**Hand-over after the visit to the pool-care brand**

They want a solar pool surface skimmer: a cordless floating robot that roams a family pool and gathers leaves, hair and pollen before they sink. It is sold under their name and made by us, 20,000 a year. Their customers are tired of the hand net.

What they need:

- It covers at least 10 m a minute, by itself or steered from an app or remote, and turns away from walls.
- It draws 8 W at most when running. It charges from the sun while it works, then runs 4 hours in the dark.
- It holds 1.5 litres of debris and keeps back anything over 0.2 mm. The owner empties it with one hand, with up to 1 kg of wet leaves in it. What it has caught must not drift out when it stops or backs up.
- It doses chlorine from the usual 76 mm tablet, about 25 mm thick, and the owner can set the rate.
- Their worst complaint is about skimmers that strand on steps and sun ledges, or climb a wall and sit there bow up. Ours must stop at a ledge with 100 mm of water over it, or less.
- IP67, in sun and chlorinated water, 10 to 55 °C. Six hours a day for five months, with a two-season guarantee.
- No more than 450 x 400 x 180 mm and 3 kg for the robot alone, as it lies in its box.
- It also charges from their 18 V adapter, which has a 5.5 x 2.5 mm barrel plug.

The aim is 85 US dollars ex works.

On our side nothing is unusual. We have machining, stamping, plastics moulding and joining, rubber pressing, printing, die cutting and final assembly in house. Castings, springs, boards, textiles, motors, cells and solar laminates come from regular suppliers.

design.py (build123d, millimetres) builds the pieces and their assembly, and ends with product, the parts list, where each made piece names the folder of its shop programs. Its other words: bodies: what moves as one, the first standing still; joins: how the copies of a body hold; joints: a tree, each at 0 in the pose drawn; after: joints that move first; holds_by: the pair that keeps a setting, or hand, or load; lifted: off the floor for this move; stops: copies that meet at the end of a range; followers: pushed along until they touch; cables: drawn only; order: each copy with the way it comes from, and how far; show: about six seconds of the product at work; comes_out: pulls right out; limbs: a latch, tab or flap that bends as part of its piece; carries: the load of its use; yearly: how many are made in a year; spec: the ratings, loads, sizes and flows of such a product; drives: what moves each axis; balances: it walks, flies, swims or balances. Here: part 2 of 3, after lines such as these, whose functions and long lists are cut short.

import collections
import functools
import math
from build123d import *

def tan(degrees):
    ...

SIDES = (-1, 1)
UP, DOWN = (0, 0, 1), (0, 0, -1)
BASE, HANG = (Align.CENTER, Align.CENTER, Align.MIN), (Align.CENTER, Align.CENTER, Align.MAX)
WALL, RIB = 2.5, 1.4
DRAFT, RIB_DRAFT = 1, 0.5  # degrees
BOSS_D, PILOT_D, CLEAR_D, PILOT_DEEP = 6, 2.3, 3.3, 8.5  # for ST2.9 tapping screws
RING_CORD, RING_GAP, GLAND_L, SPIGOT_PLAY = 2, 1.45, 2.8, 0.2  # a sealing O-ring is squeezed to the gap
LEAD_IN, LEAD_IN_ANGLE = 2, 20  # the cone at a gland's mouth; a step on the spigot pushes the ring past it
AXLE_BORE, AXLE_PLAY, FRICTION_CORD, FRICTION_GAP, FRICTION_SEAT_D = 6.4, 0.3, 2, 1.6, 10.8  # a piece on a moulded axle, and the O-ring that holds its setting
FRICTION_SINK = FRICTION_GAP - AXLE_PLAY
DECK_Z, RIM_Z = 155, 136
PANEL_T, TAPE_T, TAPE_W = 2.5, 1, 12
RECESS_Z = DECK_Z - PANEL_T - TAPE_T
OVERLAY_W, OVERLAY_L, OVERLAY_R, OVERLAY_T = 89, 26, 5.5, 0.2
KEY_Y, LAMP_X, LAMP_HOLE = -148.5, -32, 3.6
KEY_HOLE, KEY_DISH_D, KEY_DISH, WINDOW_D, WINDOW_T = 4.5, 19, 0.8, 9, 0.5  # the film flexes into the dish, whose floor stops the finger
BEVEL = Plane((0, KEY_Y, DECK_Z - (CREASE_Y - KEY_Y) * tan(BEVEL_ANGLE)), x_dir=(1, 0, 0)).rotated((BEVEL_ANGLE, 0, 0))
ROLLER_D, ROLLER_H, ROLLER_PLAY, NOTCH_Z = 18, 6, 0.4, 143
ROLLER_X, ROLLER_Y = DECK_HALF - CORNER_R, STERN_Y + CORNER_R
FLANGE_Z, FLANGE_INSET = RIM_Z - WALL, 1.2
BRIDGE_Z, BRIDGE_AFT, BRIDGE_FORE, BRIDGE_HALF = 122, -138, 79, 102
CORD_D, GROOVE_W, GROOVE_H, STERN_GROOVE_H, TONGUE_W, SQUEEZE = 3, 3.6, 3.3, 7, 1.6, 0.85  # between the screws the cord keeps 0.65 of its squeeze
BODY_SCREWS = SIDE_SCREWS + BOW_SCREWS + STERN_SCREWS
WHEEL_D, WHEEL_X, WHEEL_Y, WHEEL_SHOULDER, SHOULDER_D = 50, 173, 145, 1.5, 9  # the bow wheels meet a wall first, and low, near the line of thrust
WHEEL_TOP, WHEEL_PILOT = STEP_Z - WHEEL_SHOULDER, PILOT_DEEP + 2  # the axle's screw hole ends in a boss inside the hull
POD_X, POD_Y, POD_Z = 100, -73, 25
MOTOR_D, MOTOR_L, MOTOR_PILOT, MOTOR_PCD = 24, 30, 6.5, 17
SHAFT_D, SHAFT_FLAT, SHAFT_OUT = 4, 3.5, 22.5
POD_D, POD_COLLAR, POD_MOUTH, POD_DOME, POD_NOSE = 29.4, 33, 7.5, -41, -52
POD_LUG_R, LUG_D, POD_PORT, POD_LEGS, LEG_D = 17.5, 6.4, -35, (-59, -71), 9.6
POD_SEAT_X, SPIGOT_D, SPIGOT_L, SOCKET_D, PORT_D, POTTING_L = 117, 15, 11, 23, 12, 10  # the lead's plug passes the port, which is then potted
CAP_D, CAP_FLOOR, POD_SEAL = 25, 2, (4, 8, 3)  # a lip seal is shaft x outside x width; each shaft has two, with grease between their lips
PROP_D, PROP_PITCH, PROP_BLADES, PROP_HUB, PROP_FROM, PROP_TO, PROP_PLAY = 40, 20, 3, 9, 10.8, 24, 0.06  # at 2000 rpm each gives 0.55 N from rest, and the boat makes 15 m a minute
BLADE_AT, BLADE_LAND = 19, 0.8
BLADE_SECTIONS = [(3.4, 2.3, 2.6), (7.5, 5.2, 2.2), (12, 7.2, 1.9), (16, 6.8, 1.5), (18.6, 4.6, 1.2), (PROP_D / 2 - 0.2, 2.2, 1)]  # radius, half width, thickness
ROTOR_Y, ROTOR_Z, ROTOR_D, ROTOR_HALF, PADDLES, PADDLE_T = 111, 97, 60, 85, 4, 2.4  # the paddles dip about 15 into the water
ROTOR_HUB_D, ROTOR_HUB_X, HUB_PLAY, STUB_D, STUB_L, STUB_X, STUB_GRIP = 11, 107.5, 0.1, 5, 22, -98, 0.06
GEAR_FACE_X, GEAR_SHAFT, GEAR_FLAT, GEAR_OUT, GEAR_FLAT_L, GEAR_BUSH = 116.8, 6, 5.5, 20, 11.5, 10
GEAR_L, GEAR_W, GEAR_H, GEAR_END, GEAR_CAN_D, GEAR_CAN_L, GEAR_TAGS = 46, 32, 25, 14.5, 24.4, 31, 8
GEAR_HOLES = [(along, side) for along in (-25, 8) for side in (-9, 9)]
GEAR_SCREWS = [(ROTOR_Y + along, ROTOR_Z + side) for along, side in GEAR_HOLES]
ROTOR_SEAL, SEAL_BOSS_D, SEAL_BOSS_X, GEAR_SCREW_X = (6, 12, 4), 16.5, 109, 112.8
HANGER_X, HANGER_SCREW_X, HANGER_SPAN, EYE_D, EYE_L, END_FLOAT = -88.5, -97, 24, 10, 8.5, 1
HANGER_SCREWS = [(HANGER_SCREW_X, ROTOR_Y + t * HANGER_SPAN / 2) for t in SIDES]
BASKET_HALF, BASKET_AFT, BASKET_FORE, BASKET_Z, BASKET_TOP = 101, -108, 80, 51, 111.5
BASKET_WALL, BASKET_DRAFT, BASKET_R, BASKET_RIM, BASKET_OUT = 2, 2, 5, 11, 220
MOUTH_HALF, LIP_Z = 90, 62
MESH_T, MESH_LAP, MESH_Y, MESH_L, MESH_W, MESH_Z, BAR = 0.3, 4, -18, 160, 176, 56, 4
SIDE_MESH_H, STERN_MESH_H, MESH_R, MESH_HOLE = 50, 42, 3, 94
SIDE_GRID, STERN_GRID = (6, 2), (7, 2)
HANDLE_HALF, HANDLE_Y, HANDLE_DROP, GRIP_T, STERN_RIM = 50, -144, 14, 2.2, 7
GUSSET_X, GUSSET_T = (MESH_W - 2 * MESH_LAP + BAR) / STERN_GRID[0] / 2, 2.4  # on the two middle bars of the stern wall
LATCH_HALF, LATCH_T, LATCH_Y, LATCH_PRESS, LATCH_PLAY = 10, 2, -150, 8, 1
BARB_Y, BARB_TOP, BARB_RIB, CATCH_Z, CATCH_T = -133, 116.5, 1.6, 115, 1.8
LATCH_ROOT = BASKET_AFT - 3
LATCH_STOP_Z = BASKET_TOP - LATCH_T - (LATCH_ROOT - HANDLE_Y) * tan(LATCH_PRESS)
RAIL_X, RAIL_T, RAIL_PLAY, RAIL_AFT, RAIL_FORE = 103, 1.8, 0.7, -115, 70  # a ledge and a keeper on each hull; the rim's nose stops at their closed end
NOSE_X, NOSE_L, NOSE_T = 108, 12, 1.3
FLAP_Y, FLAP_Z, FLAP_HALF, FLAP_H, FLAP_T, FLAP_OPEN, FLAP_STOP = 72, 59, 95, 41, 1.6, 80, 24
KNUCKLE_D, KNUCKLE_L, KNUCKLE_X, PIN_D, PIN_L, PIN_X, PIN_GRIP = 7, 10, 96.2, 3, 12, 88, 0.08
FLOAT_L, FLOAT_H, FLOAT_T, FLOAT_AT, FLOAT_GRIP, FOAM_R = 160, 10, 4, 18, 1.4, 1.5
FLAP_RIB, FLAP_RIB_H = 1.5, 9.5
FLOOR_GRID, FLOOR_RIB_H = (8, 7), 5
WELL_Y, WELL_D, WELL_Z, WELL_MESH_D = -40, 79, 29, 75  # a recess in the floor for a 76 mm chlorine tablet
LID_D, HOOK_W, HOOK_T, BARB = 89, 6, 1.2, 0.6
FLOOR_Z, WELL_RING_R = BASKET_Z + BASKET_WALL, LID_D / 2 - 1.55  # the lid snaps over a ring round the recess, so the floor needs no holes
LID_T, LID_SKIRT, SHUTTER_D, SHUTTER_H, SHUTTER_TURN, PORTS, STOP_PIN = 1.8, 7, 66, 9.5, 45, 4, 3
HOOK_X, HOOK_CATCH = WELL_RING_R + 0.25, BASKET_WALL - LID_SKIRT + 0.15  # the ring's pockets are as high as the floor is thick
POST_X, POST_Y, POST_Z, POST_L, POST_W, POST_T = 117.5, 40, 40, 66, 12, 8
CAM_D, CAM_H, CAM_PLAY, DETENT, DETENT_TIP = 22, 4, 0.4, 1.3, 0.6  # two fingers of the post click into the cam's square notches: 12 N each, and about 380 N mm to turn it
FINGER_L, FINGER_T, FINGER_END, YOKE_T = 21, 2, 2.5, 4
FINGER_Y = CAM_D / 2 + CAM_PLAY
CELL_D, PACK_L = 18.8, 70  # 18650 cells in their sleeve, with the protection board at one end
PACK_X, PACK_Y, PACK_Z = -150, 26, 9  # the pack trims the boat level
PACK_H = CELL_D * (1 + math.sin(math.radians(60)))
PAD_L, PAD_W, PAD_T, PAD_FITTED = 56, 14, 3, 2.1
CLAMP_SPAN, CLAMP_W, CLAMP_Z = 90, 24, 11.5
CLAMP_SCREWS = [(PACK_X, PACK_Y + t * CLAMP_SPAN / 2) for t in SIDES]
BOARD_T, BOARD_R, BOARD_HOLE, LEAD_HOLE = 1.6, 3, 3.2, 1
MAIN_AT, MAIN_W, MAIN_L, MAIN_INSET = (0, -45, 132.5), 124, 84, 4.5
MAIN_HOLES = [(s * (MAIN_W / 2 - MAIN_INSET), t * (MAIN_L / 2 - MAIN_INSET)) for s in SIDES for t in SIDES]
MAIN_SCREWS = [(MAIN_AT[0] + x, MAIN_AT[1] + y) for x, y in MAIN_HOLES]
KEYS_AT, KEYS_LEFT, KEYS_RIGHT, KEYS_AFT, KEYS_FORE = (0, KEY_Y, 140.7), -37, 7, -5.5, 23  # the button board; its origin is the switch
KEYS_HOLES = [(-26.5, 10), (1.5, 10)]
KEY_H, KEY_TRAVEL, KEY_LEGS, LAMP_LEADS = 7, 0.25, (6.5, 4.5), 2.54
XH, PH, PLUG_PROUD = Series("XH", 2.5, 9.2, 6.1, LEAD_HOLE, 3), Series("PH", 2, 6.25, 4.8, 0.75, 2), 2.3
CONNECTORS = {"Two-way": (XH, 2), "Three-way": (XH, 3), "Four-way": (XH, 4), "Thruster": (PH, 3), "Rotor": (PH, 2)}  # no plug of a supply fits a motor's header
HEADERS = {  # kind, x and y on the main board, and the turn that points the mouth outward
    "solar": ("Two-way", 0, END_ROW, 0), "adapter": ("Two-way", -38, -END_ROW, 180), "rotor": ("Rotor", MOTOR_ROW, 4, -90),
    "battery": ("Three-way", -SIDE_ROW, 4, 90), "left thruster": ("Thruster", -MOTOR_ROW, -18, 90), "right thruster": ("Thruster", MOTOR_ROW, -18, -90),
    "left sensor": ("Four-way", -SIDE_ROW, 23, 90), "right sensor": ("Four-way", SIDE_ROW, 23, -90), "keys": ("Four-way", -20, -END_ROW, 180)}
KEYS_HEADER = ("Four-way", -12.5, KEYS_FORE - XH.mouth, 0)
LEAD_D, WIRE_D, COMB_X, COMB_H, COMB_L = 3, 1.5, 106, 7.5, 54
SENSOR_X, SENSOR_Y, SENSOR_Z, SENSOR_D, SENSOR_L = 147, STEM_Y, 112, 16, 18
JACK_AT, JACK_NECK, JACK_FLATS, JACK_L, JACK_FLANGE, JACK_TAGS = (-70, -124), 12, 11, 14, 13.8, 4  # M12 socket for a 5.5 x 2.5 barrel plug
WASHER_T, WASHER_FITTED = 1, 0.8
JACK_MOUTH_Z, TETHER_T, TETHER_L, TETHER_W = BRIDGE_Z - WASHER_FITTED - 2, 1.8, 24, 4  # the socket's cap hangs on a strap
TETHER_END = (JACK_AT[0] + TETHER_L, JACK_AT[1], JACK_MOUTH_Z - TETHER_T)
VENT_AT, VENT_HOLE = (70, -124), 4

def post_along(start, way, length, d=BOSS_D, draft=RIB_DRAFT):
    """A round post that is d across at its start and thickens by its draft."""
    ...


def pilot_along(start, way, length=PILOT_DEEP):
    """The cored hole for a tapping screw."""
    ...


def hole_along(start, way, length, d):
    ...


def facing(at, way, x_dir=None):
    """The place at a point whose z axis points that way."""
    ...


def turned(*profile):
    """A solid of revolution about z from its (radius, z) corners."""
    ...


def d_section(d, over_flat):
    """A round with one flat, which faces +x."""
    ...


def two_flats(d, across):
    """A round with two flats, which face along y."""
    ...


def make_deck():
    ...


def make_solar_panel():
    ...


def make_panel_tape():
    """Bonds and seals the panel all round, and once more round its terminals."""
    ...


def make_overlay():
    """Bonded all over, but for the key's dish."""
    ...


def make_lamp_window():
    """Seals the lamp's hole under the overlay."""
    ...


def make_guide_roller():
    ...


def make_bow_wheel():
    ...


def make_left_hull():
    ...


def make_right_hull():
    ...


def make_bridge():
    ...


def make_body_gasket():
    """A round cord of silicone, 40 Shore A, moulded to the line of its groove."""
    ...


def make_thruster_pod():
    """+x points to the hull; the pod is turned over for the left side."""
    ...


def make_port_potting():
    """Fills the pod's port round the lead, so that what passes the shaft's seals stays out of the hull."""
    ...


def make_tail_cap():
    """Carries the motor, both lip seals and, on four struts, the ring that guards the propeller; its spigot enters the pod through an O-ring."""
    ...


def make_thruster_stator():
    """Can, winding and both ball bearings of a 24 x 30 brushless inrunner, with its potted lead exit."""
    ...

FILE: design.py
def make_thruster_rotor():
    """The magnet on its stainless shaft, with a flat and an M2 hole for the propeller."""
    with BuildPart() as rotor:
        add(turned((0, PROP_FROM - 0.3), (SHAFT_D / 2, PROP_FROM - 0.3), (SHAFT_D / 2, -5.6), (5.6, -5.6), (5.6, 4.6 - MOTOR_L), (SHAFT_D / 2, 4.6 - MOTOR_L), (SHAFT_D / 2, 1 - MOTOR_L), (0, 1 - MOTOR_L)))
        with BuildSketch(Plane.XY.offset(SHAFT_OUT)):
            add(d_section(SHAFT_D, SHAFT_FLAT))
        extrude(amount=PROP_FROM - 0.3 - SHAFT_OUT)
        with Locations((0, 0, SHAFT_OUT)):
            Cylinder(1, 6, align=HANG, mode=Mode.SUBTRACT)
    return rotor.part


def blade_chord(r, half):
    """The two edges of a right-handed blade at radius r, as (across, along the shaft)."""
    rise = half * PROP_PITCH / (2 * math.pi * r)
    return Vector(-half, BLADE_AT - rise), Vector(half, BLADE_AT + rise)


@functools.cache
def make_right_propeller():
    with BuildPart() as blade:
        for r, half, thick in BLADE_SECTIONS:
            lead, trail = blade_chord(r, half)
            land, middle = Vector(0, BLADE_LAND / 2), Vector(0, BLADE_AT)
            with BuildSketch(Plane.YZ.offset(r)):
                with BuildLine():
                    Line(lead - land, lead + land)
                    Line(lead + land, trail + land)
                    Line(trail + land, trail - land)
                    Bezier(trail - land, middle - land - Vector(0, 2 * (thick - BLADE_LAND)), lead - land)  # the arched back faces the bow
                make_face()
        loft()
    with BuildPart() as prop:
        add(turned((0, PROP_FROM), (PROP_HUB / 2 - 0.15, PROP_FROM), (PROP_HUB / 2, BLADE_AT), (PROP_HUB / 2 - 0.15, PROP_TO - 0.5), (PROP_HUB / 2 - 0.6, PROP_TO), (0, PROP_TO)))
        with PolarLocations(0, PROP_BLADES):
            add(blade.part)
        with BuildSketch(Plane.XY.offset(SHAFT_OUT)):
            add(d_section(SHAFT_D + PROP_PLAY, SHAFT_FLAT + PROP_PLAY))
        extrude(amount=PROP_FROM - SHAFT_OUT, taper=-RIB_DRAFT, mode=Mode.SUBTRACT)
        add([hole_along((0, 0, SHAFT_OUT), UP, PROP_TO - SHAFT_OUT, 2.2), post_along((0, 0, PROP_FROM + 1), DOWN, 1, 3, 45)], mode=Mode.SUBTRACT)
    return prop.part


def make_left_propeller():
    with BuildPart() as prop:
        add(make_right_propeller())
        mirror(about=Plane.XZ, mode=Mode.REPLACE)
    return prop.part


# ---------------------------------------------------------------- intake rotor

@functools.cache
def make_intake_rotor():
    """Four paddles between three discs, along x. A D-bore slips onto the gear motor's shaft; the bearing of the steel axle at the other end keeps it there."""
    r, thin = ROTOR_D / 2, PADDLE_T / 2 - ROTOR_D / 2 * tan(DRAFT)
    with BuildPart() as disc:
        with BuildSketch(Plane.XZ):
            Polygon((PADDLE_T / 2, 0), (thin, r), (-thin, r), (-PADDLE_T / 2, 0), (-thin, -r), (thin, -r), align=None)
        extrude(amount=r, both=True)
        Cylinder(r, 2 * PADDLE_T, rotation=(0, 90, 0), mode=Mode.INTERSECT)
    with BuildPart() as rotor:
        with BuildSketch(Plane.YZ):
            with PolarLocations(0, PADDLES):
                Polygon((0, -PADDLE_T / 2), (r - 0.3, -thin), (r - 0.3, thin), (0, PADDLE_T / 2), align=None)
        extrude(amount=ROTOR_HALF, both=True)
        with GridLocations(ROTOR_HALF, 0, 3, 1):
            add(disc.part)
        add([hole_along((ROTOR_HALF, 0, 0), (1, 0, 0), ROTOR_HUB_X - ROTOR_HALF, ROTOR_HUB_D),
             hole_along((HANGER_X + END_FLOAT, 0, 0), (1, 0, 0), STUB_X + STUB_L - HANGER_X + 1, STUB_D + 4)])
        with BuildSketch(Plane.YZ.offset(ROTOR_HUB_X)):
            add(d_section(GEAR_SHAFT + HUB_PLAY, GEAR_FLAT + HUB_PLAY))
        extrude(amount=-GEAR_FLAT_L - 1, mode=Mode.SUBTRACT)
        add([post_along((ROTOR_HUB_X - 1, 0, 0), (1, 0, 0), 1, GEAR_SHAFT - 1.2, 45), post_along((ROTOR_HALF + 1.2, 0, 0), (1, 0, 0), 12, GEAR_SHAFT - 1.4),
             hole_along((STUB_X, 0, 0), (1, 0, 0), STUB_L, STUB_D - STUB_GRIP), post_along((HANGER_X + END_FLOAT + 1, 0, 0), (-1, 0, 0), 1, STUB_D - 1.2, 45)], mode=Mode.SUBTRACT)
    return rotor.part


def make_rotor_bearing():
    """An acetal hanger whose eye is the plain bearing of the rotor's free end."""
    high, half, reach = FLANGE_Z - ROTOR_Z, HANGER_SPAN / 2 + 4, HANGER_X - HANGER_SCREW_X + 4
    with BuildPart() as hanger:
        with BuildSketch(Plane.YZ):
            Polygon((-EYE_D / 2, 0), (EYE_D / 2, 0), (half, high - WALL), (half, high), (-half, high), (-half, high - WALL), align=None)
        extrude(amount=-WALL)
        with BuildPart():  # the foot, drafted on its sides and underside
            for x, less in ((-1, -0.12), (-reach, 0.06)):
                with BuildSketch(Plane.YZ.offset(x)):
                    with Locations((0, high)):
                        Rectangle(2 * (half - 0.2 - less), WALL - less, align=(Align.CENTER, Align.MAX))
            loft()
        with BuildSketch(Plane.YZ.offset(-WALL)):  # the gusset
            with Locations((0, high / 2)):
                Rectangle(1.8, high - 2)
        extrude(amount=-5, taper=DRAFT)
        add(post_along((-EYE_L, 0, 0), (1, 0, 0), EYE_L, EYE_D, DRAFT))
        add([post_along((-EYE_L, 0, 0), (1, 0, 0), EYE_L, STUB_D + 0.25),
             *[hole_along((x - HANGER_X, y - ROTOR_Y, high), DOWN, WALL + 0.5, CLEAR_D) for x, y in HANGER_SCREWS]], mode=Mode.SUBTRACT)
    return hanger.part


def make_gear_motor():
    """A 46 x 32 worm gearbox with its 370 motor, ordered with a long shaft for the seal; the mounting face is z = 0 and the motor lies at -x."""
    back = GEAR_END - GEAR_L
    with BuildPart() as motor:
        with BuildSketch():
            with Locations((GEAR_END - GEAR_L / 2, 0)):
                RectangleRounded(GEAR_L, GEAR_W, 3)
        extrude(amount=-GEAR_H)
        Cylinder(GEAR_BUSH / 2, 0.8, align=BASE)
        add(hole_along((back, 0, -GEAR_H / 2), (-1, 0, 0), GEAR_CAN_L, GEAR_CAN_D))
        fillet(motor.faces().sort_by(Axis.X)[0].edges(), 1.5)
        add(hole_along((back - GEAR_CAN_L, 0, -GEAR_H / 2), (-1, 0, 0), 2.4, 10))
        with Locations(*[(back - GEAR_CAN_L - 3, t * GEAR_TAGS, -GEAR_H / 2) for t in SIDES]):
            Box(6, 0.5, 2.8)  # solder tags
        add([hole_along((0, 0, 1), DOWN, GEAR_H - 1, GEAR_SHAFT + 0.1), *[hole_along((x, y, 0), DOWN, 5, 3) for x, y in GEAR_HOLES]], mode=Mode.SUBTRACT)
    return motor.part


def make_gear_motor_shaft():
    with BuildPart() as shaft:
        add(hole_along((0, 0, 2.1 - GEAR_H), UP, GEAR_H - 2.1 + GEAR_OUT, GEAR_SHAFT))
        chamfer(shaft.edges().group_by(Axis.Z)[-1], 0.4)
        with Locations((GEAR_FLAT, 0, GEAR_OUT)):
            Box(GEAR_SHAFT, GEAR_SHAFT, GEAR_FLAT_L, align=HANG, mode=Mode.SUBTRACT)
    return shaft.part


# ---------------------------------------------------------------- basket

def basket_inset(z):
    """How far the inner face of a wall stands inside the basket's top outline at height z."""
    return BASKET_WALL + (BASKET_TOP - z) * tan(BASKET_DRAFT)


def wall_plane(x, y, inward, high):
    """The inner face of a wall, at the middle of a mesh panel of that height; the normal points into the basket."""
    z = MESH_Z + high / 2
    inward = Vector(inward)
    return Plane(Vector(x, y, z) + inward * basket_inset(z), x_dir=Vector(UP).cross(inward), z_dir=inward + Vector(0, 0, tan(BASKET_DRAFT)))


FLOOR_PLANE = Plane((0, MESH_Y, FLOOR_Z))
WELL_PLANE = Plane((0, WELL_Y, WELL_Z + BASKET_WALL))
SIDE_PLANES = [wall_plane(s * BASKET_HALF, MESH_Y, (-s, 0, 0), SIDE_MESH_H) for s in SIDES]
STERN_PLANE = wall_plane(0, BASKET_AFT, (0, 1, 0), STERN_MESH_H)
FLAP_LEAN = BASKET_DRAFT + math.degrees(math.asin((BASKET_FORE - basket_inset(FLAP_Z) - FLAP_Y - 0.02) / math.hypot(FLAP_H, KNUCKLE_D / 2)) - math.atan2(KNUCKLE_D / 2, FLAP_H))


def mesh_panel(wide, high, well=False):
    """A panel of 180 micron polyester mesh; its outer face is z = 0 in the basket."""
    with BuildPart() as mesh:
        with BuildSketch():
            RectangleRounded(wide, high, MESH_R)
            if well:
                with Locations((0, WELL_Y - MESH_Y)):
                    Circle(MESH_HOLE / 2, mode=Mode.SUBTRACT)
        extrude(amount=MESH_T)
    return mesh.part


def make_floor_mesh():
    return mesh_panel(MESH_W, MESH_L, well=True)


def make_side_mesh():
    return mesh_panel(MESH_L, SIDE_MESH_H)


def make_stern_mesh():
    return mesh_panel(MESH_W, STERN_MESH_H)


def make_well_mesh():
    """Covers the slots under the tablet."""
    with BuildPart() as mesh:
        Cylinder(WELL_MESH_D / 2, MESH_T, align=BASE)
    return mesh.part


def meshes():
    """The five panels where they lie in the basket."""
    places = [(FLOOR_PLANE, make_floor_mesh()), *[(plane, make_side_mesh()) for plane in SIDE_PLANES], (STERN_PLANE, make_stern_mesh()), (WELL_PLANE, make_well_mesh())]
    return [plane.offset(-MESH_T).location * mesh for plane, mesh in places]


def lattice(wide, high, columns, rows):
    """The windows behind a mesh panel."""
    across, along = (wide - 2 * MESH_LAP + BAR) / columns, (high - 2 * MESH_LAP + BAR) / rows
    with BuildSketch() as windows:
        with GridLocations(across, along, columns, rows):
            RectangleRounded(across - BAR, along - BAR, 2)
    return windows.sketch


@functools.cache
def basket_tub(inset):
    with BuildPart() as tub:
        with BuildSketch(Plane.XY.offset(BASKET_TOP)):
            with Locations((0, (BASKET_AFT + BASKET_FORE) / 2)):
                RectangleRounded(2 * (BASKET_HALF - inset), BASKET_FORE - BASKET_AFT - 2 * inset, BASKET_R + 1 - inset)
        extrude(amount=BASKET_Z + inset - BASKET_TOP, taper=BASKET_DRAFT)
        fillet(tub.edges().group_by(Axis.Z)[0], 3 - inset)
    return tub.part


def tablet_well(inset):
    with BuildPart() as well:
        add(post_along((0, WELL_Y, FLOOR_Z), DOWN, FLOOR_Z - WELL_Z - inset, WELL_D + 2 * (BASKET_WALL - inset), -DRAFT))
        fillet(well.edges().group_by(Axis.Z)[0], 3 - inset)
    return well.part


def basket_mouth():
    """The opening at the bow, between two jambs and over the lip."""
    with BuildPart() as mouth:
        with BuildSketch(Plane.XZ.offset(-BASKET_FORE - 4)):
            with Locations((0, LIP_Z + 30)):
                Trapezoid(2 * MOUTH_HALF + 6, 60, 85, rotation=180)
        extrude(amount=10)
    return mouth.part


def basket_handle():
    """A grip that hangs from the shelf, and two gussets that tie it to the stern wall. The notch in the grip stops the latch."""
    shelf, foot, slope = BASKET_TOP - WALL, BASKET_TOP - HANDLE_DROP, 0.6
    with BuildPart() as handle:
        with BuildSketch(Plane.XY.offset(shelf)):
            with GridLocations(2 * GUSSET_X, 0, 2, 1):
                thin = GUSSET_T / 2 - (BASKET_AFT + 4 - HANDLE_Y) * tan(slope)
                Polygon((-thin, HANDLE_Y), (thin, HANDLE_Y), (GUSSET_T / 2, BASKET_AFT + 4), (-GUSSET_T / 2, BASKET_AFT + 4), align=None)
        extrude(amount=MESH_Z - shelf, taper=slope)
        with BuildSketch(Plane.YZ):
            Polygon((HANDLE_Y + 1, foot), (BASKET_AFT + 3, MESH_Z + 1), (BASKET_AFT + 1, shelf), (HANDLE_Y + 1, shelf), align=None)
        extrude(amount=HANDLE_HALF, both=True, mode=Mode.INTERSECT)
        with BuildSketch(Plane.XY.offset(shelf)):
            with Locations((0, HANDLE_Y + GRIP_T / 2)):
                Rectangle(2 * HANDLE_HALF, GRIP_T)
        extrude(amount=foot - shelf, taper=DRAFT)
        with Locations((0, HANDLE_Y + GRIP_T / 2, LATCH_STOP_Z)):
            Box(2 * GUSSET_X - GUSSET_T, 2 * GRIP_T, HANDLE_DROP, align=BASE, mode=Mode.SUBTRACT)
    return handle.part


def basket_latch():
    """A sprung tongue with a thumb pad; its barb has a lead-in and hooks behind the bridge's catch."""
    root, pad, under = LATCH_ROOT + 2, HANDLE_Y + GRIP_T + 1, BASKET_TOP - LATCH_T
    with BuildPart() as latch:
        with BuildSketch(Plane.YZ):
            Polygon((root, BASKET_TOP), (BARB_Y + 9, BASKET_TOP), (BARB_Y + 1.2, BARB_TOP), (BARB_Y, BARB_TOP), (BARB_Y - 0.1, BASKET_TOP), (LATCH_Y + 5, BASKET_TOP),
                    (LATCH_Y + 2, BASKET_TOP + 1.2), (LATCH_Y, BASKET_TOP + 1.2), (LATCH_Y, under + 0.2), (pad, under), (root, under), align=None)
        extrude(amount=LATCH_HALF, both=True)
        with BuildSketch(Plane.XY.offset(BASKET_TOP)):  # the barb is three thin ribs
            with Locations((0, BARB_Y + 4)), GridLocations(LATCH_HALF - BARB_RIB / 2, 0, 2, 1):
                Rectangle(LATCH_HALF - 1.5 * BARB_RIB, 12)
        extrude(amount=BARB_TOP - BASKET_TOP, taper=-DRAFT, mode=Mode.SUBTRACT)
        for s in SIDES:  # the pad narrows
            split(bisect_by=Plane((s * LATCH_HALF, pad, 0), z_dir=(-s, tan(6), 0)))
    return latch.part


@functools.cache
def make_basket():
    rim, slot = BASKET_HALF + BASKET_RIM, GUSSET_X - GUSSET_T / 2
    opened = math.radians(FLAP_OPEN - FLAP_LEAN)
    stop_top = FLAP_Z + (KNUCKLE_D / 2 - FLAP_T + FLAP_STOP * math.cos(opened)) / math.sin(opened) - 0.03
    with BuildSketch() as floor_windows:
        add(lattice(MESH_W, MESH_L, *FLOOR_GRID))
        with Locations((0, WELL_Y - MESH_Y)):
            Circle(MESH_HOLE / 2 + MESH_LAP, mode=Mode.SUBTRACT)
    across, along = ((size - 2 * MESH_LAP + BAR) / count for size, count in zip((MESH_W, MESH_L), FLOOR_GRID))
    with BuildPart() as ribs:  # under the floor's bars; they run out toward the sides, where they pass the propellers
        with BuildSketch(Plane.XY.offset(BASKET_Z - FLOOR_RIB_H)):
            with Locations((0, MESH_Y)):
                with GridLocations(0, along, 1, FLOOR_GRID[1] - 1):
                    Rectangle(2 * BASKET_HALF, RIB)
                with GridLocations(2 * across, 0, FLOOR_GRID[0] // 2, 1):
                    Rectangle(RIB, MESH_L + 8)
        extrude(amount=FLOOR_RIB_H + 1, taper=-RIB_DRAFT)
        with BuildSketch(Plane.XZ):
            with Locations((0, BASKET_Z + 1)):
                Trapezoid(2 * BASKET_HALF - 6, FLOOR_RIB_H + 2, 14, rotation=180, align=(Align.CENTER, Align.MIN))
        extrude(amount=MESH_L, both=True, mode=Mode.INTERSECT)
    with BuildPart() as basket:
        with BuildSketch(Plane.XY.offset(BASKET_TOP)):  # the rim, with its lead-ins and the handle's shelf
            half = [(slot, LATCH_ROOT + 1), (slot, HANDLE_Y), (HANDLE_HALF, HANDLE_Y), (HANDLE_HALF + 10, BASKET_AFT - STERN_RIM), (rim, BASKET_AFT - STERN_RIM),
                    (rim, RAIL_FORE - NOSE_L), (NOSE_X, RAIL_FORE)]
            Polygon(*half, *[(-x, y) for x, y in half[::-1]], align=None)
        extrude(amount=-WALL)
        split(bisect_by=Plane((0, RAIL_FORE, BASKET_TOP - NOSE_T), z_dir=(0, NOSE_T - WALL, NOSE_L)))  # its nose is tapered from below
        add([basket_tub(0), tablet_well(0), ribs.part, basket_handle(), basket_latch()])
        add([basket_tub(BASKET_WALL), tablet_well(BASKET_WALL), basket_mouth()], mode=Mode.SUBTRACT)
        add(Pos(0, WELL_Y, FLOOR_Z) * turned((WELL_RING_R - 2.45, -1), (WELL_RING_R, -1), (WELL_RING_R, 0), (WELL_RING_R - 0.25, LID_SKIRT - 0.3), (WELL_RING_R - 2.35, LID_SKIRT - 0.3)))  # the ring that holds the dispenser's lid
        with BuildSketch(Plane.XY.offset(stop_top)):  # the flap's stops
            with Locations(*[(s * (MESH_W / 2 + 3), FLAP_Y - FLAP_STOP - 3) for s in SIDES]):
                Rectangle(1.6, 6)
        extrude(amount=FLOOR_Z - 1 - stop_top, taper=-DRAFT)
        with BuildSketch(Plane.XY.offset(WELL_Z)):  # slots under the tablet
            with Locations((0, WELL_Y)), PolarLocations(24, 12):
                SlotOverall(20, 2.5)
        with BuildSketch(Plane.XY.offset(FLOOR_Z)):  # and pockets in the ring's foot for the hooks of the lid, which also keep it from turning
            with Locations(*[(s * HOOK_X, WELL_Y) for s in SIDES]):
                Rectangle(2.2, HOOK_W + 0.6)
        extrude(amount=BASKET_WALL, mode=Mode.SUBTRACT)
        windows = [(FLOOR_PLANE, [f for f in floor_windows.faces() if f.area > 60]), *[(plane, lattice(MESH_L, SIDE_MESH_H, *SIDE_GRID).faces()) for plane in SIDE_PLANES],
                   (STERN_PLANE, [f for f in lattice(MESH_W, STERN_MESH_H, *STERN_GRID).faces() if abs(f.center().X) > GUSSET_X])]  # blind between the gussets, where the latch's steel stands
        outward = [DOWN, (-1, 0, 0), (1, 0, 0), (0, -1, 0)]
        add([Solid.extrude(plane * face, Vector(way) * 3) for (plane, faces), way in zip(windows, outward) for face in faces], mode=Mode.SUBTRACT)
        add([*meshes(), *[hole_along((s * KNUCKLE_X, FLAP_Y, FLAP_Z), (s, 0, 0), 5, PIN_D + 0.2) for s in SIDES]], mode=Mode.SUBTRACT)
    return basket.part


def make_flap():
    """x is its hinge and z runs up the blade. In still water it floats with its edge above the surface and keeps the leaves in.

    A head of 0.7 mm presses it under, half of what the slowest speed gives; going astern shuts it against the jambs."""
    r, back = KNUCKLE_D / 2, KNUCKLE_D / 2 - FLAP_T
    with BuildPart() as flap:
        with Locations((0, r - FLAP_T / 2, 0)):
            Box(2 * FLAP_HALF, FLAP_T, FLAP_H, align=BASE)
        for s in SIDES:
            with BuildSketch(Plane.YZ.offset(s * KNUCKLE_X)):
                Circle(r)
                Polygon((0, 0), (r, 0), (r, r + 0.2), (0, r), align=None)
            extrude(amount=-s * KNUCKLE_L)
            add(hole_along((s * PIN_X, 0, 0), (s, 0, 0), PIN_L, PIN_D - PIN_GRIP), mode=Mode.SUBTRACT)
        with BuildSketch(Plane.XZ.offset(-back)):  # two ribs stiffen the blade and grip the float
            with Locations((0, FLOAT_AT)), GridLocations(0, FLOAT_H - FLOAT_GRIP + FLAP_RIB, 1, 2):
                Rectangle(2 * (KNUCKLE_X - KNUCKLE_L + 2), FLAP_RIB)
        extrude(amount=FLAP_RIB_H, taper=RIB_DRAFT)
        with BuildSketch(Plane.XZ.offset(-back)):  # the ends of the float's pocket are no higher than the float, so that no air is trapped
            with Locations((0, FLOAT_AT)), GridLocations(FLOAT_L - FLOAT_GRIP + FLAP_RIB, 0, 2, 1):
                Rectangle(FLAP_RIB, FLOAT_H)
        extrude(amount=FLOAT_T, taper=RIB_DRAFT)
    return flap.part


def make_flap_float():
    with BuildPart() as foam:
        with BuildSketch():
            RectangleRounded(FLOAT_L, FLOAT_H, FOAM_R)
        extrude(amount=FLOAT_T)
    return foam.part


def sector(inner, outer, angle):
    """A piece of a ring, symmetric about +x."""
    reach = 2 * outer
    with BuildSketch() as piece:
        Circle(outer)
        if inner:
            Circle(inner, mode=Mode.SUBTRACT)
        Polygon((0, 0), (reach, -reach * tan(angle / 2)), (reach, reach * tan(angle / 2)), align=None, mode=Mode.INTERSECT)
    return piece.sketch


def dispenser_ports():
    with BuildSketch() as ports:
        with PolarLocations(0, PORTS):
            add(sector(13, SHUTTER_D / 2 - 6, SHUTTER_TURN - 9))
    return ports.sketch


def hook_gaps():
    """The gap in each side of the lid's skirt in which a hook hangs."""
    with BuildPart() as gaps:
        with BuildSketch(Plane.YZ):
            Trapezoid(HOOK_W + 4, LID_SKIRT + 1, 85, align=(Align.CENTER, Align.MAX))
        extrude(amount=LID_D / 2 + 2, both=True)
    return gaps.part


def make_dispenser_lid():
    """Its skirt stands on the basket's floor, and two hooks catch in the foot of the ring inside it; z = 0 is the underside of its top."""
    r, catch = LID_D / 2, HOOK_CATCH
    with BuildPart() as lid:
        add(turned((0, 0), (r - 1.6, 0), (r - 1.3, -LID_SKIRT), (r + 0.2, -LID_SKIRT), (r, LID_T - 0.6), (r - 0.6, LID_T), (0, LID_T)))
        add(hook_gaps(), mode=Mode.SUBTRACT)
        for s in SIDES:
            with BuildSketch(Plane.XZ):
                hook = [(0, 0.5), (HOOK_T, 0.5), (HOOK_T + 0.1, 0.3 - LID_SKIRT), (0.1, 0.3 - LID_SKIRT), (-0.25 - BARB, catch - 0.95), (-0.25 - BARB, catch - 0.7), (0.1, catch)]
                Polygon(*[(s * (HOOK_X + x), z) for x, z in hook[::s]], align=None)
            extrude(amount=HOOK_W / 2, both=True)
        axle = SHUTTER_H + AXLE_PLAY
        add([post_along((0, 0, LID_T + axle), DOWN, axle + 1), hole_along((SHUTTER_D / 2, 0, LID_T), UP, 2.5, STOP_PIN)])
        with BuildSketch():
            add(dispenser_ports())
        extrude(amount=LID_T, mode=Mode.SUBTRACT)
        add(pilot_along((0, 0, LID_T + axle), DOWN, axle + 0.5), mode=Mode.SUBTRACT)  # blind, to keep the chlorine off the screw
    return lid.part


def make_dispenser_shutter():
    """Its ports match the lid's; a notch in the rim ends its turn at the lid's pin."""
    r = SHUTTER_D / 2
    past_pin = 2 * math.degrees(math.asin((STOP_PIN / 2 + 0.02) / r))
    with BuildPart() as shutter:
        with BuildSketch():
            Circle(r + 1)
            add(dispenser_ports(), mode=Mode.SUBTRACT)
            add(sector(r - STOP_PIN / 2 - 0.5, r + 2, SHUTTER_TURN + past_pin), rotation=-SHUTTER_TURN / 2, mode=Mode.SUBTRACT)
        extrude(amount=LID_T)
        with BuildSketch(Plane.XY.offset(SHUTTER_H)):  # two wings to turn it by
            Rectangle(2 * r - 12, 1.5, rotation=SHUTTER_TURN)
        extrude(amount=1 - SHUTTER_H, taper=-DRAFT)
        add(post_along((0, 0, SHUTTER_H), DOWN, SHUTTER_H - 1, FRICTION_SEAT_D + 2.4, DRAFT))
        add([post_along((0, 0, 0), UP, SHUTTER_H, AXLE_BORE), hole_along((0, 0, SHUTTER_H), DOWN, FRICTION_SINK, FRICTION_SEAT_D)], mode=Mode.SUBTRACT)
    return shutter.part


def cam_room():
    """The post's hub is cut back to clear the hull's cam."""
    with BuildPart() as room:
        with BuildSketch():
            Circle(FINGER_Y + 0.3)
            Rectangle(2 * CAM_D, POST_W + 2, mode=Mode.INTERSECT)
        extrude(amount=CAM_H, taper=4)
    return room.part


def make_anti_stranding_post():
    """Folds down below the keel, where it meets a step or ledge before the hull can ride up. Two sprung fingers hold it up or down."""
    nose, flank = CAM_D / 2 - DETENT, DETENT + CAM_PLAY + DETENT_TIP / 2
    with BuildPart() as post:
        with BuildSketch():
            with Locations((POST_L / 2, 0)):
                SlotCenterToCenter(POST_L, POST_W)
            fork = [(FINGER_L + YOKE_T, 0), (FINGER_L + YOKE_T, FINGER_Y), (FINGER_L + 2, FINGER_Y + FINGER_T), (-FINGER_END, FINGER_Y + FINGER_T), (-FINGER_END, FINGER_Y), (-flank, FINGER_Y),
                    (-DETENT_TIP / 2, nose), (DETENT_TIP / 2, nose), (flank, FINGER_Y), (FINGER_L - 1, FINGER_Y), (FINGER_L, FINGER_Y - 1), (FINGER_L, 0)]
            Polygon(*fork, align=None)
            mirror(about=Plane.XZ)
        extrude(amount=POST_T, taper=RIB_DRAFT)
        with BuildSketch(Plane.XY.offset(POST_T)):
            first, pitch = FINGER_Y + 1, (POST_L + POST_W / 2 - FINGER_Y - 2.5) / 3
            with Locations(*[(first + (k + 0.5) * pitch, 0) for k in range(3)]):
                RectangleRounded(pitch - 2, POST_W - 2 * WALL, 3)
        extrude(amount=-5, taper=DRAFT, mode=Mode.SUBTRACT)
        add([cam_room(), post_along((0, 0, CAM_H), UP, POST_T - CAM_H, AXLE_BORE)], mode=Mode.SUBTRACT)
    return post.part


# ---------------------------------------------------------------- electrics

def make_battery():
    """Three 18650 cells in a triangle, in one sleeve."""
    with BuildPart() as pack:
        with BuildSketch(Plane.XZ):
            Polygon((-CELL_D / 2, CELL_D / 2), (CELL_D / 2, CELL_D / 2), (0, PACK_H - CELL_D / 2), align=None)
            offset(amount=CELL_D / 2)
        extrude(amount=PACK_L / 2, both=True)
        fillet(pack.edges().group_by(Axis.Y)[0] + pack.edges().group_by(Axis.Y)[-1], 1.5)
    return pack.part


def make_battery_pad():
    with BuildPart() as pad:
        with BuildSketch():
            RectangleRounded(PAD_W, PAD_L, FOAM_R)
        extrude(amount=PAD_T)
    return pad.part


def clamp_saddle(inset):
    """The clamp's outside from its feet up, or the room under it."""
    top = PACK_Z + PACK_H + PAD_FITTED + 2 - CLAMP_Z
    with BuildPart() as saddle:
        with BuildSketch(Plane.XY.offset(top - inset)):
            RectangleRounded(CLAMP_W - 2 * inset, PACK_L + 8 - 2 * inset, 3 - inset)
        extrude(amount=inset - top, taper=-2)
    return saddle.part


def clamp_arch():
    """The opening in each side of the clamp that the lower cells stand out of."""
    with BuildPart() as arch:
        with BuildSketch(Plane.YZ):
            with Locations((0, 12)):
                Trapezoid(PACK_L + 4.6, 26, 85)
        extrude(amount=CLAMP_W, both=True)
    return arch.part


def make_battery_clamp():
    with BuildPart() as clamp:
        add(clamp_saddle(0))
        with BuildSketch():
            RectangleRounded(CLAMP_W - 6, CLAMP_SPAN + 10, 4)
        extrude(amount=WALL)
        add([clamp_saddle(2), clamp_arch()], mode=Mode.SUBTRACT)
        with GridLocations(0, CLAMP_SPAN, 1, 2):
            Cylinder(CLEAR_D / 2, WALL, align=BASE, mode=Mode.SUBTRACT)
    return clamp.part


def header_place(header):
    _, x, y, turn = header
    return Pos(x, y, BOARD_T) * Rot(0, 0, turn)


def header_pins(header):
    series, ways = CONNECTORS[header[0]]
    return [header_place(header) * Pos((k - (ways - 1) / 2) * series.pitch, 0, 0) for k in range(ways)]


def make_main_board():
    with BuildPart() as board:
        with BuildSketch():
            RectangleRounded(MAIN_W, MAIN_L, BOARD_R)
            with Locations(*MAIN_HOLES):
                Circle(BOARD_HOLE / 2, mode=Mode.SUBTRACT)
            for header in HEADERS.values():
                with Locations(*[(pin.position.X, pin.position.Y) for pin in header_pins(header)]):
                    Circle(CONNECTORS[header[0]][0].hole / 2, mode=Mode.SUBTRACT)
        extrude(amount=BOARD_T)
    return board.part


def make_button_board():
    with BuildPart() as board:
        with BuildSketch():
            with Locations(((KEYS_LEFT + KEYS_RIGHT) / 2, (KEYS_AFT + KEYS_FORE) / 2)):
                RectangleRounded(KEYS_RIGHT - KEYS_LEFT, KEYS_FORE - KEYS_AFT, BOARD_R)
            with Locations(*KEYS_HOLES):
                Circle(BOARD_HOLE / 2, mode=Mode.SUBTRACT)
            with Locations(*[(pin.position.X, pin.position.Y) for pin in header_pins(KEYS_HEADER)], *[(LAMP_X + s * LAMP_LEADS / 2, 0) for s in SIDES], *GridLocations(*KEY_LEGS, 2, 2)):
                Circle(LEAD_HOLE / 2, mode=Mode.SUBTRACT)
        extrude(amount=BOARD_T)
    return board.part


def make_header(kind):
    """JST XH or PH, side entry: the pins stand on the x axis and the mouth faces +y."""
    series, ways = CONNECTORS[kind]
    wide, deep, axis, pin = (ways + 1) * series.pitch - 0.1, series.mouth - series.pitch + 0.3, series.high / 2, series.pitch / 4
    with BuildPart() as header:
        with Locations((0, series.mouth - deep / 2, 0)):
            Box(wide, deep, series.high, align=BASE)
        with Locations((0, series.mouth - (deep - 1.4) / 2, axis)):
            Box(wide - 1.7, deep - 1.4, series.high - 1.9, mode=Mode.SUBTRACT)
            Box(wide - 3.9, deep - 1.4, axis, align=BASE, mode=Mode.SUBTRACT)  # the keyway
        with GridLocations(series.pitch, 0, ways, 1):
            Box(pin, pin, series.high + pin)
            with Locations((0, series.pitch / 2, axis)):
                Box(pin, series.pitch, pin)
    return header.part


def make_plug(kind):
    series, ways = CONNECTORS[kind]
    wide, nose, end, axis = (ways + 1) * series.pitch - 0.1, series.pitch + 1.1, series.mouth + PLUG_PROUD, series.high / 2
    with BuildPart() as plug:
        with Locations((0, (nose + end) / 2, axis)):
            Box(wide - 1.66, end - nose, series.high - 1.86)
            Box(wide - 4.1, end - nose, axis - 0.2, align=BASE)  # the key
        with Locations((0, end - 0.4, axis)):
            Box(wide - 0.1, 0.8, series.high - 1.9)
    return plug.part


def make_power_switch():
    with BuildPart() as switch:
        Box(6, 6, 3.5, align=BASE)
        with GridLocations(*KEY_LEGS, 2, 2):
            with Locations((0, 0, 1.3)):
                Box(0.6, 0.7, 4.8, align=HANG)
        with Locations((0, 0, 3.5)):
            Cylinder(1.85, 0.8 + KEY_TRAVEL, align=HANG, mode=Mode.SUBTRACT)
    return switch.part


def make_power_key():
    with BuildPart() as key:
        with Locations((0, 0, KEY_H)):
            Cylinder(1.75, KEY_H - 2.7, align=HANG)
        chamfer(key.edges().group_by(Axis.Z)[-1], 0.15)
    return key.part


def make_lamp():
    with BuildPart() as lamp:
        Cylinder(1.9, 1, align=BASE)
        Cylinder(1.5, 5.16, align=BASE)
        fillet(lamp.edges().group_by(Axis.Z)[-1], 1.4)
        with GridLocations(LAMP_LEADS, 0, 2, 1):
            Box(0.5, 0.5, 4, align=HANG)
    return lamp.part


def make_obstacle_sensor():
    r = SENSOR_D / 2
    return turned((0, -SENSOR_L), (r - 1, -SENSOR_L), (r, 1 - SENSOR_L), (r, 0), (r + 2, 0), (r + 2, 1), (r + 0.5, 2.5), (r - 0.7, 2.5), (r - 0.7, 1.8), (r - 1.3, 1.8), (r - 1.3, 2.5), (0, 2.5))


def make_charging_socket():
    """The flange seats at z = 0, and the plug enters from +z."""
    with BuildPart() as socket:
        extrude(two_flats(JACK_NECK, JACK_FLATS), amount=-JACK_L)
        Cylinder(JACK_FLANGE / 2, 2, align=BASE)
        with Locations((0, 0, 2)):
            Cylinder(3.15, 10, align=HANG, mode=Mode.SUBTRACT)
        with Locations((0, 0, 1)):
            Cylinder(1.22, 9, align=HANG)  # the centre pin
        with Locations((0, 0, -JACK_L)), GridLocations(0, JACK_TAGS, 1, 3):
            Box(2.2, 0.4, 4.5, align=HANG)  # solder tags: sleeve, centre pin, and a switch that isn't used
    return socket.part


def make_socket_nut():
    with BuildPart() as nut:
        with BuildSketch():
            RegularPolygon(7, 6, major_radius=False)
            Circle(JACK_NECK / 2, mode=Mode.SUBTRACT)
        extrude(amount=4.3)
    return nut.part


def make_socket_washer():
    return turned((JACK_NECK / 2, 0), (8, 0), (8, WASHER_T), (JACK_NECK / 2, WASHER_T))


def make_socket_cap():
    """A silicone cap whose hollow plug seals the socket's mouth, which is z = 0. The eye of its strap is screwed to the bridge."""
    with BuildPart() as cap:
        add(turned((1.6, 0), (1.6, -5), (2.9, -5), (3.4, -4), (3.4, 0)))
        with BuildSketch():
            Circle(JACK_FLANGE / 2 + 1)
            with Locations((0, 9)):
                SlotCenterToCenter(8, 8, rotation=90)  # the tab
            Rectangle(TETHER_L, TETHER_W, align=(Align.MIN, Align.CENTER))
            with Locations((TETHER_L, 0)):
                Circle(BOSS_D / 2 + 2.5)
                Circle(BOSS_D / 2, mode=Mode.SUBTRACT)
        extrude(amount=TETHER_T)
    return cap.part


def make_vent():
    with BuildPart() as vent:
        Cylinder(6, 0.3, align=BASE)
    return vent.part


# ---------------------------------------------------------------- screws and seals

def pan_screw(d, length, head, high, point=0, collar=0):
    """The head bears on z = 0; a tapping screw has a point."""
    tip = point or 0.12 * d
    with BuildPart() as screw:
        Cylinder(head / 2, high, align=BASE)
        fillet(screw.edges().group_by(Axis.Z)[-1], 0.45 * high)
        add(turned((0, 0), (d / 2, 0), (d / 2, tip - length), (0.3 if point else d / 2 - tip, -length), (0, -length)))
        if collar:
            Cylinder(collar / 2, 0.8, align=BASE)
        with BuildSketch(Plane.XY.offset(high)):  # the cross recess
            Rectangle(0.55 * head, 0.14 * head)
            Rectangle(0.14 * head, 0.55 * head)
        extrude(amount=-0.55 * high, mode=Mode.SUBTRACT)
    return screw.part


def o_ring(bore, cord=RING_CORD):
    with BuildPart() as ring:
        Torus((bore + cord) / 2, cord / 2)
    return ring.part

def lip_seal(shaft, outside, wide):
    """The closed side is z = 0; the lip opens toward the water at +z."""
    r, h = shaft / 2, (outside - shaft) / 2  # as fitted: free, the rubber jacket is 0.25 larger than its seat and the lip smaller than the shaft
    return turned(*[(r + a * h, b * wide) for a, b in [(0.3, 0), (0.93, 0), (1, 0.1), (1, 1), (0.74, 1), (0.72, 0.3), (0.46, 0.3), (0.46, 0.92), (0.25, 0.92), (0, 0.76), (0, 0.66), (0.26, 0.3)]])


def make_pin(d, length):
    with BuildPart() as pin:
        Cylinder(d / 2, length, align=BASE)  # the end that is pressed in has a straight knurl, 0.2 over this size
        chamfer(pin.edges().filter_by(GeomType.CIRCLE), 0.3)
    return pin.part


PODS = [facing((s * POD_X, POD_Y, POD_Z), (0, -1, 0), (s, 0, 0)) for s in SIDES]
POSTS = [facing((s * POST_X, POST_Y, POST_Z), (-s, 0, 0), (0, 1, 0)) for s in SIDES]
SOCKETS = [facing((s * POD_SEAT_X, POD_Y - POD_PORT, POD_Z), (s, 0, 0)) for s in SIDES]
ROLLERS = [(s * x, y, top - ROLLER_H - ROLLER_PLAY) for x, y, top in ((ROLLER_X, ROLLER_Y, NOTCH_Z), (WHEEL_X, WHEEL_Y, WHEEL_TOP)) for s in SIDES]
GEAR = facing((GEAR_FACE_X, ROTOR_Y, ROTOR_Z), (-1, 0, 0), (0, 1, 0))
FLAP = Pos(0, FLAP_Y, FLAP_Z) * Rot(-FLAP_LEAN, 0, 0)
SHUTTER = Pos(0, WELL_Y, FLOOR_Z + LID_SKIRT + LID_T)
AXLE_ENDS = [*[post * Pos(0, 0, POST_T + AXLE_PLAY) for post in POSTS], SHUTTER * Pos(0, 0, SHUTTER_H + AXLE_PLAY)]
JACK = facing((*JACK_AT, BRIDGE_Z - WASHER_FITTED), DOWN, (1, 0, 0))
KEYS_TOP = Pos(KEYS_AT) * Pos(0, 0, BOARD_T)
PLUGS = {name: (header[0], Pos(MAIN_AT) * header_place(header)) for name, header in HEADERS.items()} | {"button board": (KEYS_HEADER[0], Pos(KEYS_AT) * header_place(KEYS_HEADER))}


def plug_places(kind):
    return [place for its_kind, place in PLUGS.values() if its_kind == kind]


if __name__ == "__main__":
    tapping_screw, axle_screw = pan_screw(2.9, 9.5, 5.5, 2.4, point=2.3), pan_screw(2.9, 9.5, 5.5, 2.8, point=2.3, collar=9)
    motor_screw, gear_screw, propeller_screw = pan_screw(2.5, 6, 5, 2.1), pan_screw(3, 8, 5.6, 2.4), pan_screw(2, 6, 4, 1.6)
    roller, pod, tail_cap, stator, rotor = make_guide_roller(), make_thruster_pod(), make_tail_cap(), make_thruster_stator(), make_thruster_rotor()
    wheel, side_mesh, post, pad, sensor, pin = make_bow_wheel(), make_side_mesh(), make_anti_stranding_post(), make_battery_pad(), make_obstacle_sensor(), make_pin(PIN_D, PIN_L)
    pod_seal, cap_ring, spigot_ring, potting = lip_seal(*POD_SEAL), o_ring(CAP_D), o_ring(SPIGOT_D), make_port_potting()
    headers, plugs = ({kind: make(kind) for kind in CONNECTORS} for make in (make_header, make_plug))
    assembly = Compound(children=[
        Location() * make_bridge(),  # Bridge-1
        Location() * make_left_hull(),  # Left hull-1
        Location() * make_right_hull(),  # Right hull-1
        Location() * make_deck(),  # Deck-1
        Pos(0, 0, RIM_Z + CORD_D / 2) * make_body_gasket(),  # Body gasket-1
        *[facing((x, y, FLANGE_Z), DOWN) * tapping_screw for x, y in BODY_SCREWS],  # Body screw
        Pos(0, 0, RECESS_Z) * make_panel_tape(),  # Panel tape-1
        Pos(0, 0, DECK_Z - PANEL_T) * make_solar_panel(),  # Solar panel-1
        BEVEL.offset(-OVERLAY_T).location * make_overlay(),  # Overlay-1
        BEVEL.offset(-OVERLAY_T - WINDOW_T).location * Pos(LAMP_X, 0, 0) * make_lamp_window(),  # Lamp window-1
        *[Pos(at) * roller for at in ROLLERS[:2]],  # Guide roller
        *[Pos(at) * wheel for at in ROLLERS[2:]],  # Bow wheel
        *[facing((x, y, z - ROLLER_PLAY), DOWN) * axle_screw for x, y, z in ROLLERS],  # Roller screw
        *[place * pod for place in PODS],  # Thruster pod
        *[place * tail_cap for place in PODS],  # Tail cap
        *[place * stator for place in PODS],  # Thruster stator
        *[place * rotor for place in PODS],  # Thruster rotor
        *[place * Pos(0, 0, CAP_FLOOR + k * POD_SEAL[2]) * pod_seal for place in PODS for k in (0, 1)],  # Thruster shaft seal
        *[place * Pos(0, 0, POD_MOUTH - LEAD_IN - RING_CORD / 2) * cap_ring for place in PODS],  # Tail cap O-ring
        *[place * Pos(0, 0, LEAD_IN + RING_CORD / 2) * spigot_ring for place in SOCKETS],  # Spigot O-ring
        *[place * Pos(0, 0, SPIGOT_L) * potting for place in SOCKETS],  # Port potting
        *[place * Pos(t * MOTOR_PCD / 2, 0, CAP_FLOOR) * motor_screw for place in PODS for t in SIDES],  # Motor screw
        *[place * Pos(0, t * POD_LUG_R, POD_MOUTH + WALL) * tapping_screw for place in PODS for t in SIDES],  # Tail cap screw
        *[facing((s * (POD_SEAT_X - WALL), POD_Y - at, POD_Z), (-s, 0, 0)) * tapping_screw for s in SIDES for at in POD_LEGS],  # Pod screw
        PODS[0] * make_left_propeller(),  # Left propeller-1
        PODS[1] * make_right_propeller(),  # Right propeller-1
        *[place * Pos(0, 0, PROP_TO) * propeller_screw for place in PODS],  # Propeller screw
        GEAR * make_gear_motor(),  # Gear motor-1
        GEAR * make_gear_motor_shaft(),  # Gear motor shaft-1
        *[facing((GEAR_SCREW_X, y, z), (-1, 0, 0)) * gear_screw for y, z in GEAR_SCREWS],  # Gear motor screw
        facing((SEAL_BOSS_X + ROTOR_SEAL[2] + 0.3, ROTOR_Y, ROTOR_Z), (-1, 0, 0)) * lip_seal(*ROTOR_SEAL),  # Rotor shaft seal-1
        Pos(0, ROTOR_Y, ROTOR_Z) * make_intake_rotor(),  # Intake rotor-1
        facing((STUB_X, ROTOR_Y, ROTOR_Z), (1, 0, 0)) * make_pin(STUB_D, STUB_L),  # Rotor axle-1
        Pos(HANGER_X, ROTOR_Y, ROTOR_Z) * make_rotor_bearing(),  # Rotor bearing-1
        *[facing((x, y, FLANGE_Z - WALL), DOWN) * tapping_screw for x, y in HANGER_SCREWS],  # Bearing screw
        Location() * make_basket(),  # Basket-1
        FLOOR_PLANE.offset(-MESH_T).location * make_floor_mesh(),  # Floor mesh-1
        *[plane.offset(-MESH_T).location * side_mesh for plane in SIDE_PLANES],  # Side mesh
        STERN_PLANE.offset(-MESH_T).location * make_stern_mesh(),  # Stern mesh-1
        WELL_PLANE.offset(-MESH_T).location * make_well_mesh(),  # Well mesh-1
        FLAP * make_flap(),  # Flap-1
        FLAP * facing((0, KNUCKLE_D / 2 - FLAP_T, FLOAT_AT), (0, -1, 0), (1, 0, 0)) * make_flap_float(),  # Flap float-1
        *[facing((s * PIN_X, FLAP_Y, FLAP_Z), (s, 0, 0)) * pin for s in SIDES],  # Flap pin
        Pos(0, WELL_Y, FLOOR_Z + LID_SKIRT) * make_dispenser_lid(),  # Dispenser lid-1
        SHUTTER * make_dispenser_shutter(),  # Dispenser shutter-1
        *[place * post for place in POSTS],  # Anti-stranding post
        SHUTTER * Pos(0, 0, SHUTTER_H - FRICTION_SINK + FRICTION_GAP / 2) * o_ring(BOSS_D, FRICTION_CORD),  # Friction ring-1
        *[end * axle_screw for end in AXLE_ENDS],  # Axle screw
        Pos(PACK_X, PACK_Y, PACK_Z) * make_battery(),  # Battery-1
        *[Pos(PACK_X, PACK_Y, z) * pad for z in (PACK_Z - PAD_T, PACK_Z + PACK_H + PAD_FITTED - PAD_T)],  # Battery pad
        Pos(PACK_X, PACK_Y, CLAMP_Z) * make_battery_clamp(),  # Battery clamp-1
        *[Pos(x, y, CLAMP_Z + WALL) * tapping_screw for x, y in CLAMP_SCREWS],  # Clamp screw
        Pos(MAIN_AT) * make_main_board(),  # Main board-1
        *[Pos(x, y, MAIN_AT[2] + BOARD_T) * tapping_screw for x, y in MAIN_SCREWS],  # Main board screw
        Pos(KEYS_AT) * make_button_board(),  # Button board-1
        *[facing((x, KEY_Y + y, KEYS_AT[2]), DOWN) * tapping_screw for x, y in KEYS_HOLES],  # Button board screw
        KEYS_TOP * make_power_switch(),  # Power switch-1
        KEYS_TOP * make_power_key(),  # Power key-1
        KEYS_TOP * Pos(LAMP_X, 0, 0) * make_lamp(),  # Status lamp-1
        *[place * headers["Two-way"] for place in plug_places("Two-way")],  # Two-way header
        *[place * headers["Three-way"] for place in plug_places("Three-way")],  # Three-way header
        *[place * headers["Four-way"] for place in plug_places("Four-way")],  # Four-way header
        *[place * headers["Thruster"] for place in plug_places("Thruster")],  # Thruster header
        *[place * headers["Rotor"] for place in plug_places("Rotor")],  # Rotor header
        *[place * plugs["Two-way"] for place in plug_places("Two-way")],  # Two-way plug
        *[place * plugs["Three-way"] for place in plug_places("Three-way")],  # Three-way plug
        *[place * plugs["Four-way"] for place in plug_places("Four-way")],  # Four-way plug
        *[place * plugs["Thruster"] for place in plug_places("Thruster")],  # Thruster plug
        *[place * plugs["Rotor"] for place in plug_places("Rotor")],  # Rotor plug
        *[facing((s * SENSOR_X, SENSOR_Y, SENSOR_Z), (0, 1, 0)) * sensor for s in SIDES],  # Obstacle sensor
        JACK * make_charging_socket(),  # Charging socket-1
        Pos(*JACK_AT, BRIDGE_Z - WASHER_T) * make_socket_washer(),  # Socket washer-1
        Pos(*JACK_AT, BRIDGE_Z + WALL) * make_socket_nut(),  # Socket nut-1
        JACK * Pos(0, 0, 2) * make_socket_cap(),  # Socket cap-1
        facing(TETHER_END, DOWN) * axle_screw,  # Tether screw-1
        Pos(*VENT_AT, BRIDGE_Z + WALL) * make_vent(),  # Vent membrane-1
    ])


def copies(name, first, last=None):
    """Name-first to Name-last; with one number, so many from the start."""
    return [f"{name}-{k}" for k in (range(first, last + 1) if last else range(1, first + 1))]


def put(names, way, travel):
    return {"put": [names] if isinstance(names, str) else names, "from": list(way), "travel": travel}


def made(name, material, finish, **more):
    return {name: {"folder": name.lower().replace(" ", "_").replace("-", "_"), "material": material, "finish": finish, **more}}


def bought(names, what, material, finish, **more):
    return {name: {"bought": what, "material": material, "finish": finish, **more} for name in ([names] if isinstance(names, str) else names)}


def thread(male, d, pitch, start, end, x=0, y=0):
    return {"male": male, "d": d, "pitch": pitch, "from": [x, y, start], "to": [x, y, end]}


def plug_end(name, pin=0):
    """Where a lead, or one wire of it, leaves its plug, and its direction there."""
    kind, place = PLUGS[name]
    series = CONNECTORS[kind][0]
    return (place * Pos(pin * series.pitch, series.mouth + PLUG_PROUD, series.high / 2)).position, place.y_axis.direction


def lead(d, finish, *points):
    return {"d": d, "finish": finish, "through": [["body", [round(v, 2) for v in at], [round(v, 3) for v in way]] for at, way in points]}


def side_leads(s, name):
    """Through the bridge's comb into a hull: down to the thruster's spigot, and forward to the sensor."""
    out, back, ahead, over = (s, 0, 0), (-s, 0, 0), (0, 1, 0), RIM_Z + 4
    thruster, sensor, port = plug_end(f"{name} thruster"), plug_end(f"{name} sensor"), POD_Y - POD_PORT
    return [lead(LEAD_D, "black rubber", thruster, ((s * COMB_X, thruster[0].Y, over), out), ((s * 138, thruster[0].Y, 118), DOWN), ((s * 144, port, POD_Z + 15), DOWN),
                 ((s * (POD_SEAT_X + SPIGOT_L + 1), port, POD_Z), back), ((s * (POD_X + 3), port, POD_Z), back)),
            lead(LEAD_D, "grey rubber", sensor, ((s * COMB_X, sensor[0].Y, over), out), ((s * 156, 30, 130), ahead), ((s * 152, 112, 118), (0, 1, -0.2)),
                 ((s * SENSOR_X, SENSOR_Y - SENSOR_L, SENSOR_Z), ahead))]


def key_wire(pin, colour):
    """One of the four wires to the button board; they lie one above the other in a loop that lets the deck be lifted."""
    loop = [((-5, -104, 131), (1, 0, 0)), ((30, -104, 129), (1, 0, 0)), ((42, -116, 129), (0, -1, 0)), ((30, -128, 129), (-1, 0, 0)), ((-24, -128, 129), (-1, 0, 0)),
            ((-37, -116, 134), (0, 1, 0.3)), ((-25, -104, 141), (1, 0, 0.2))]
    return lead(1.1, colour, plug_end("keys", pin), *[(Vector(at) + (0, 0, 1.2 * pin), way) for at, way in loop], (plug_end("button board", pin)[0], (0, -1, 0)))


def hull_steps(k, s, hand, *more):
    """A hull gets its drives while it lies alone on the bench, with its channel side free for a straight driver."""
    aft, fore, out, inboard = (0, -1, 0), (0, 1, 0), (s, 0, 0), (-s, 0, 0)
    thruster = [{"put": [f"Tail cap-{k}"]}, *[put(seal, aft, 10) for seal in copies("Thruster shaft seal", 2 * k - 1, 2 * k)], put(f"Tail cap O-ring-{k}", fore, 8),
                put([f"Thruster stator-{k}", f"Thruster rotor-{k}"], fore, 25), put(copies("Motor screw", 2 * k - 1, 2 * k), aft, 30), put(f"Thruster pod-{k}", fore, 50),
                put(copies("Tail cap screw", 2 * k - 1, 2 * k), aft, 30), {"put": [f"Port potting-{k}"], "in_place": "poured"}, put(f"Spigot O-ring-{k}", out, 12)]
    return [{"group": f"{hand} thruster", "steps": thruster},
            {"group": f"{hand} hull", "steps": [{"put": [f"{hand.title()} hull-1"]}, *more, put(f"@{hand} thruster", inboard, 20), put(copies("Pod screw", 2 * k - 1, 2 * k), inboard, 30),
                                                put(f"Anti-stranding post-{k}", inboard, 12), put(f"Axle screw-{k}", inboard, 15)]}]


def connector(name, part):
    """The copy of the header or the plug that belongs to a lead."""
    kind = PLUGS[name][0]
    return f"{kind} {part}-{[n for n in PLUGS if PLUGS[n][0] == kind].index(name) + 1}"


def plugged(name):
    return put(connector(name, "plug"), [round(v) for v in plug_end(name)[1]], 8)


HANDS = list(zip((1, 2), SIDES, ("left", "right")))
FINGERS = [(f"{hand} post finger {n}", k, hand, t) for k, _, hand in HANDS for n, t in enumerate(SIDES, 1)]
MESHES = ["Floor mesh-1", "Side mesh-1", "Side mesh-2", "Stern mesh-1", "Well mesh-1"]
DECK_LEADS = ("solar", "keys")  # plugged in last, with the deck held over the bridge
STAINLESS = "stainless steel 316"
THRUSTER_MOTOR = "brushless inrunner motor 2430, 12 V 5 W, 2000 rpm, 0.012 N m, sensorless, ball bearings, 4 mm stainless shaft"
GEAR_MOTOR = "worm gear motor 12 V 100 rpm, 0.18 N m, 46 x 32, shaft 6 x 20 mm, with suppression capacitors"
TACT_SWITCH = "tactile switch 6 x 6 x 7, through-hole, 1.6 N"
SOCKET = "waterproof DC barrel socket, panel 5.5 x 2.5, M12, 24 V 5 A"

product = {
    "name": "Solar pool surface skimmer robot, a floating twin-hull boat",
    "yearly": 20000,
    "balances": True,
    "pieces": {
        **made("Deck", "ASA", "#999a92 plastic"), **made("Bridge", "ASA", "#7f8786 plastic"),
        **made("Left hull", "ASA", "#7f8786 plastic"), **made("Right hull", "ASA", "#7f8786 plastic"),
        **made("Body gasket", "silicone", "white rubber"), **made("Overlay", "PET", "#9c9ca0 plastic"), **made("Lamp window", "PC", "clear"),
        **made("Panel tape", "foam", "dark grey"),  # closed-cell acrylic foam, adhesive on both faces
        **made("Guide roller", "acetal (POM)", "#3a3c3a plastic"), **made("Bow wheel", "acetal (POM)", "black plastic"),
        **made("Thruster pod", "ASA", "#3a3c3e plastic"), **made("Tail cap", "ASA", "#3a3c3e plastic"),
        **made("Left propeller", "PP-GF30", "black plastic"), **made("Right propeller", "PP-GF30", "black plastic"),
        **made("Intake rotor", "PP-GF30", "black plastic"), **made("Rotor bearing", "acetal (POM)", "black plastic"),
        **made("Basket", "PP", "#3a3c3e plastic"),
        **made("Floor mesh", "fabric", "#dcdcd8"), **made("Side mesh", "fabric", "#dcdcd8"), **made("Stern mesh", "fabric", "#dcdcd8"), **made("Well mesh", "fabric", "#dcdcd8"),  # polyester monofilament
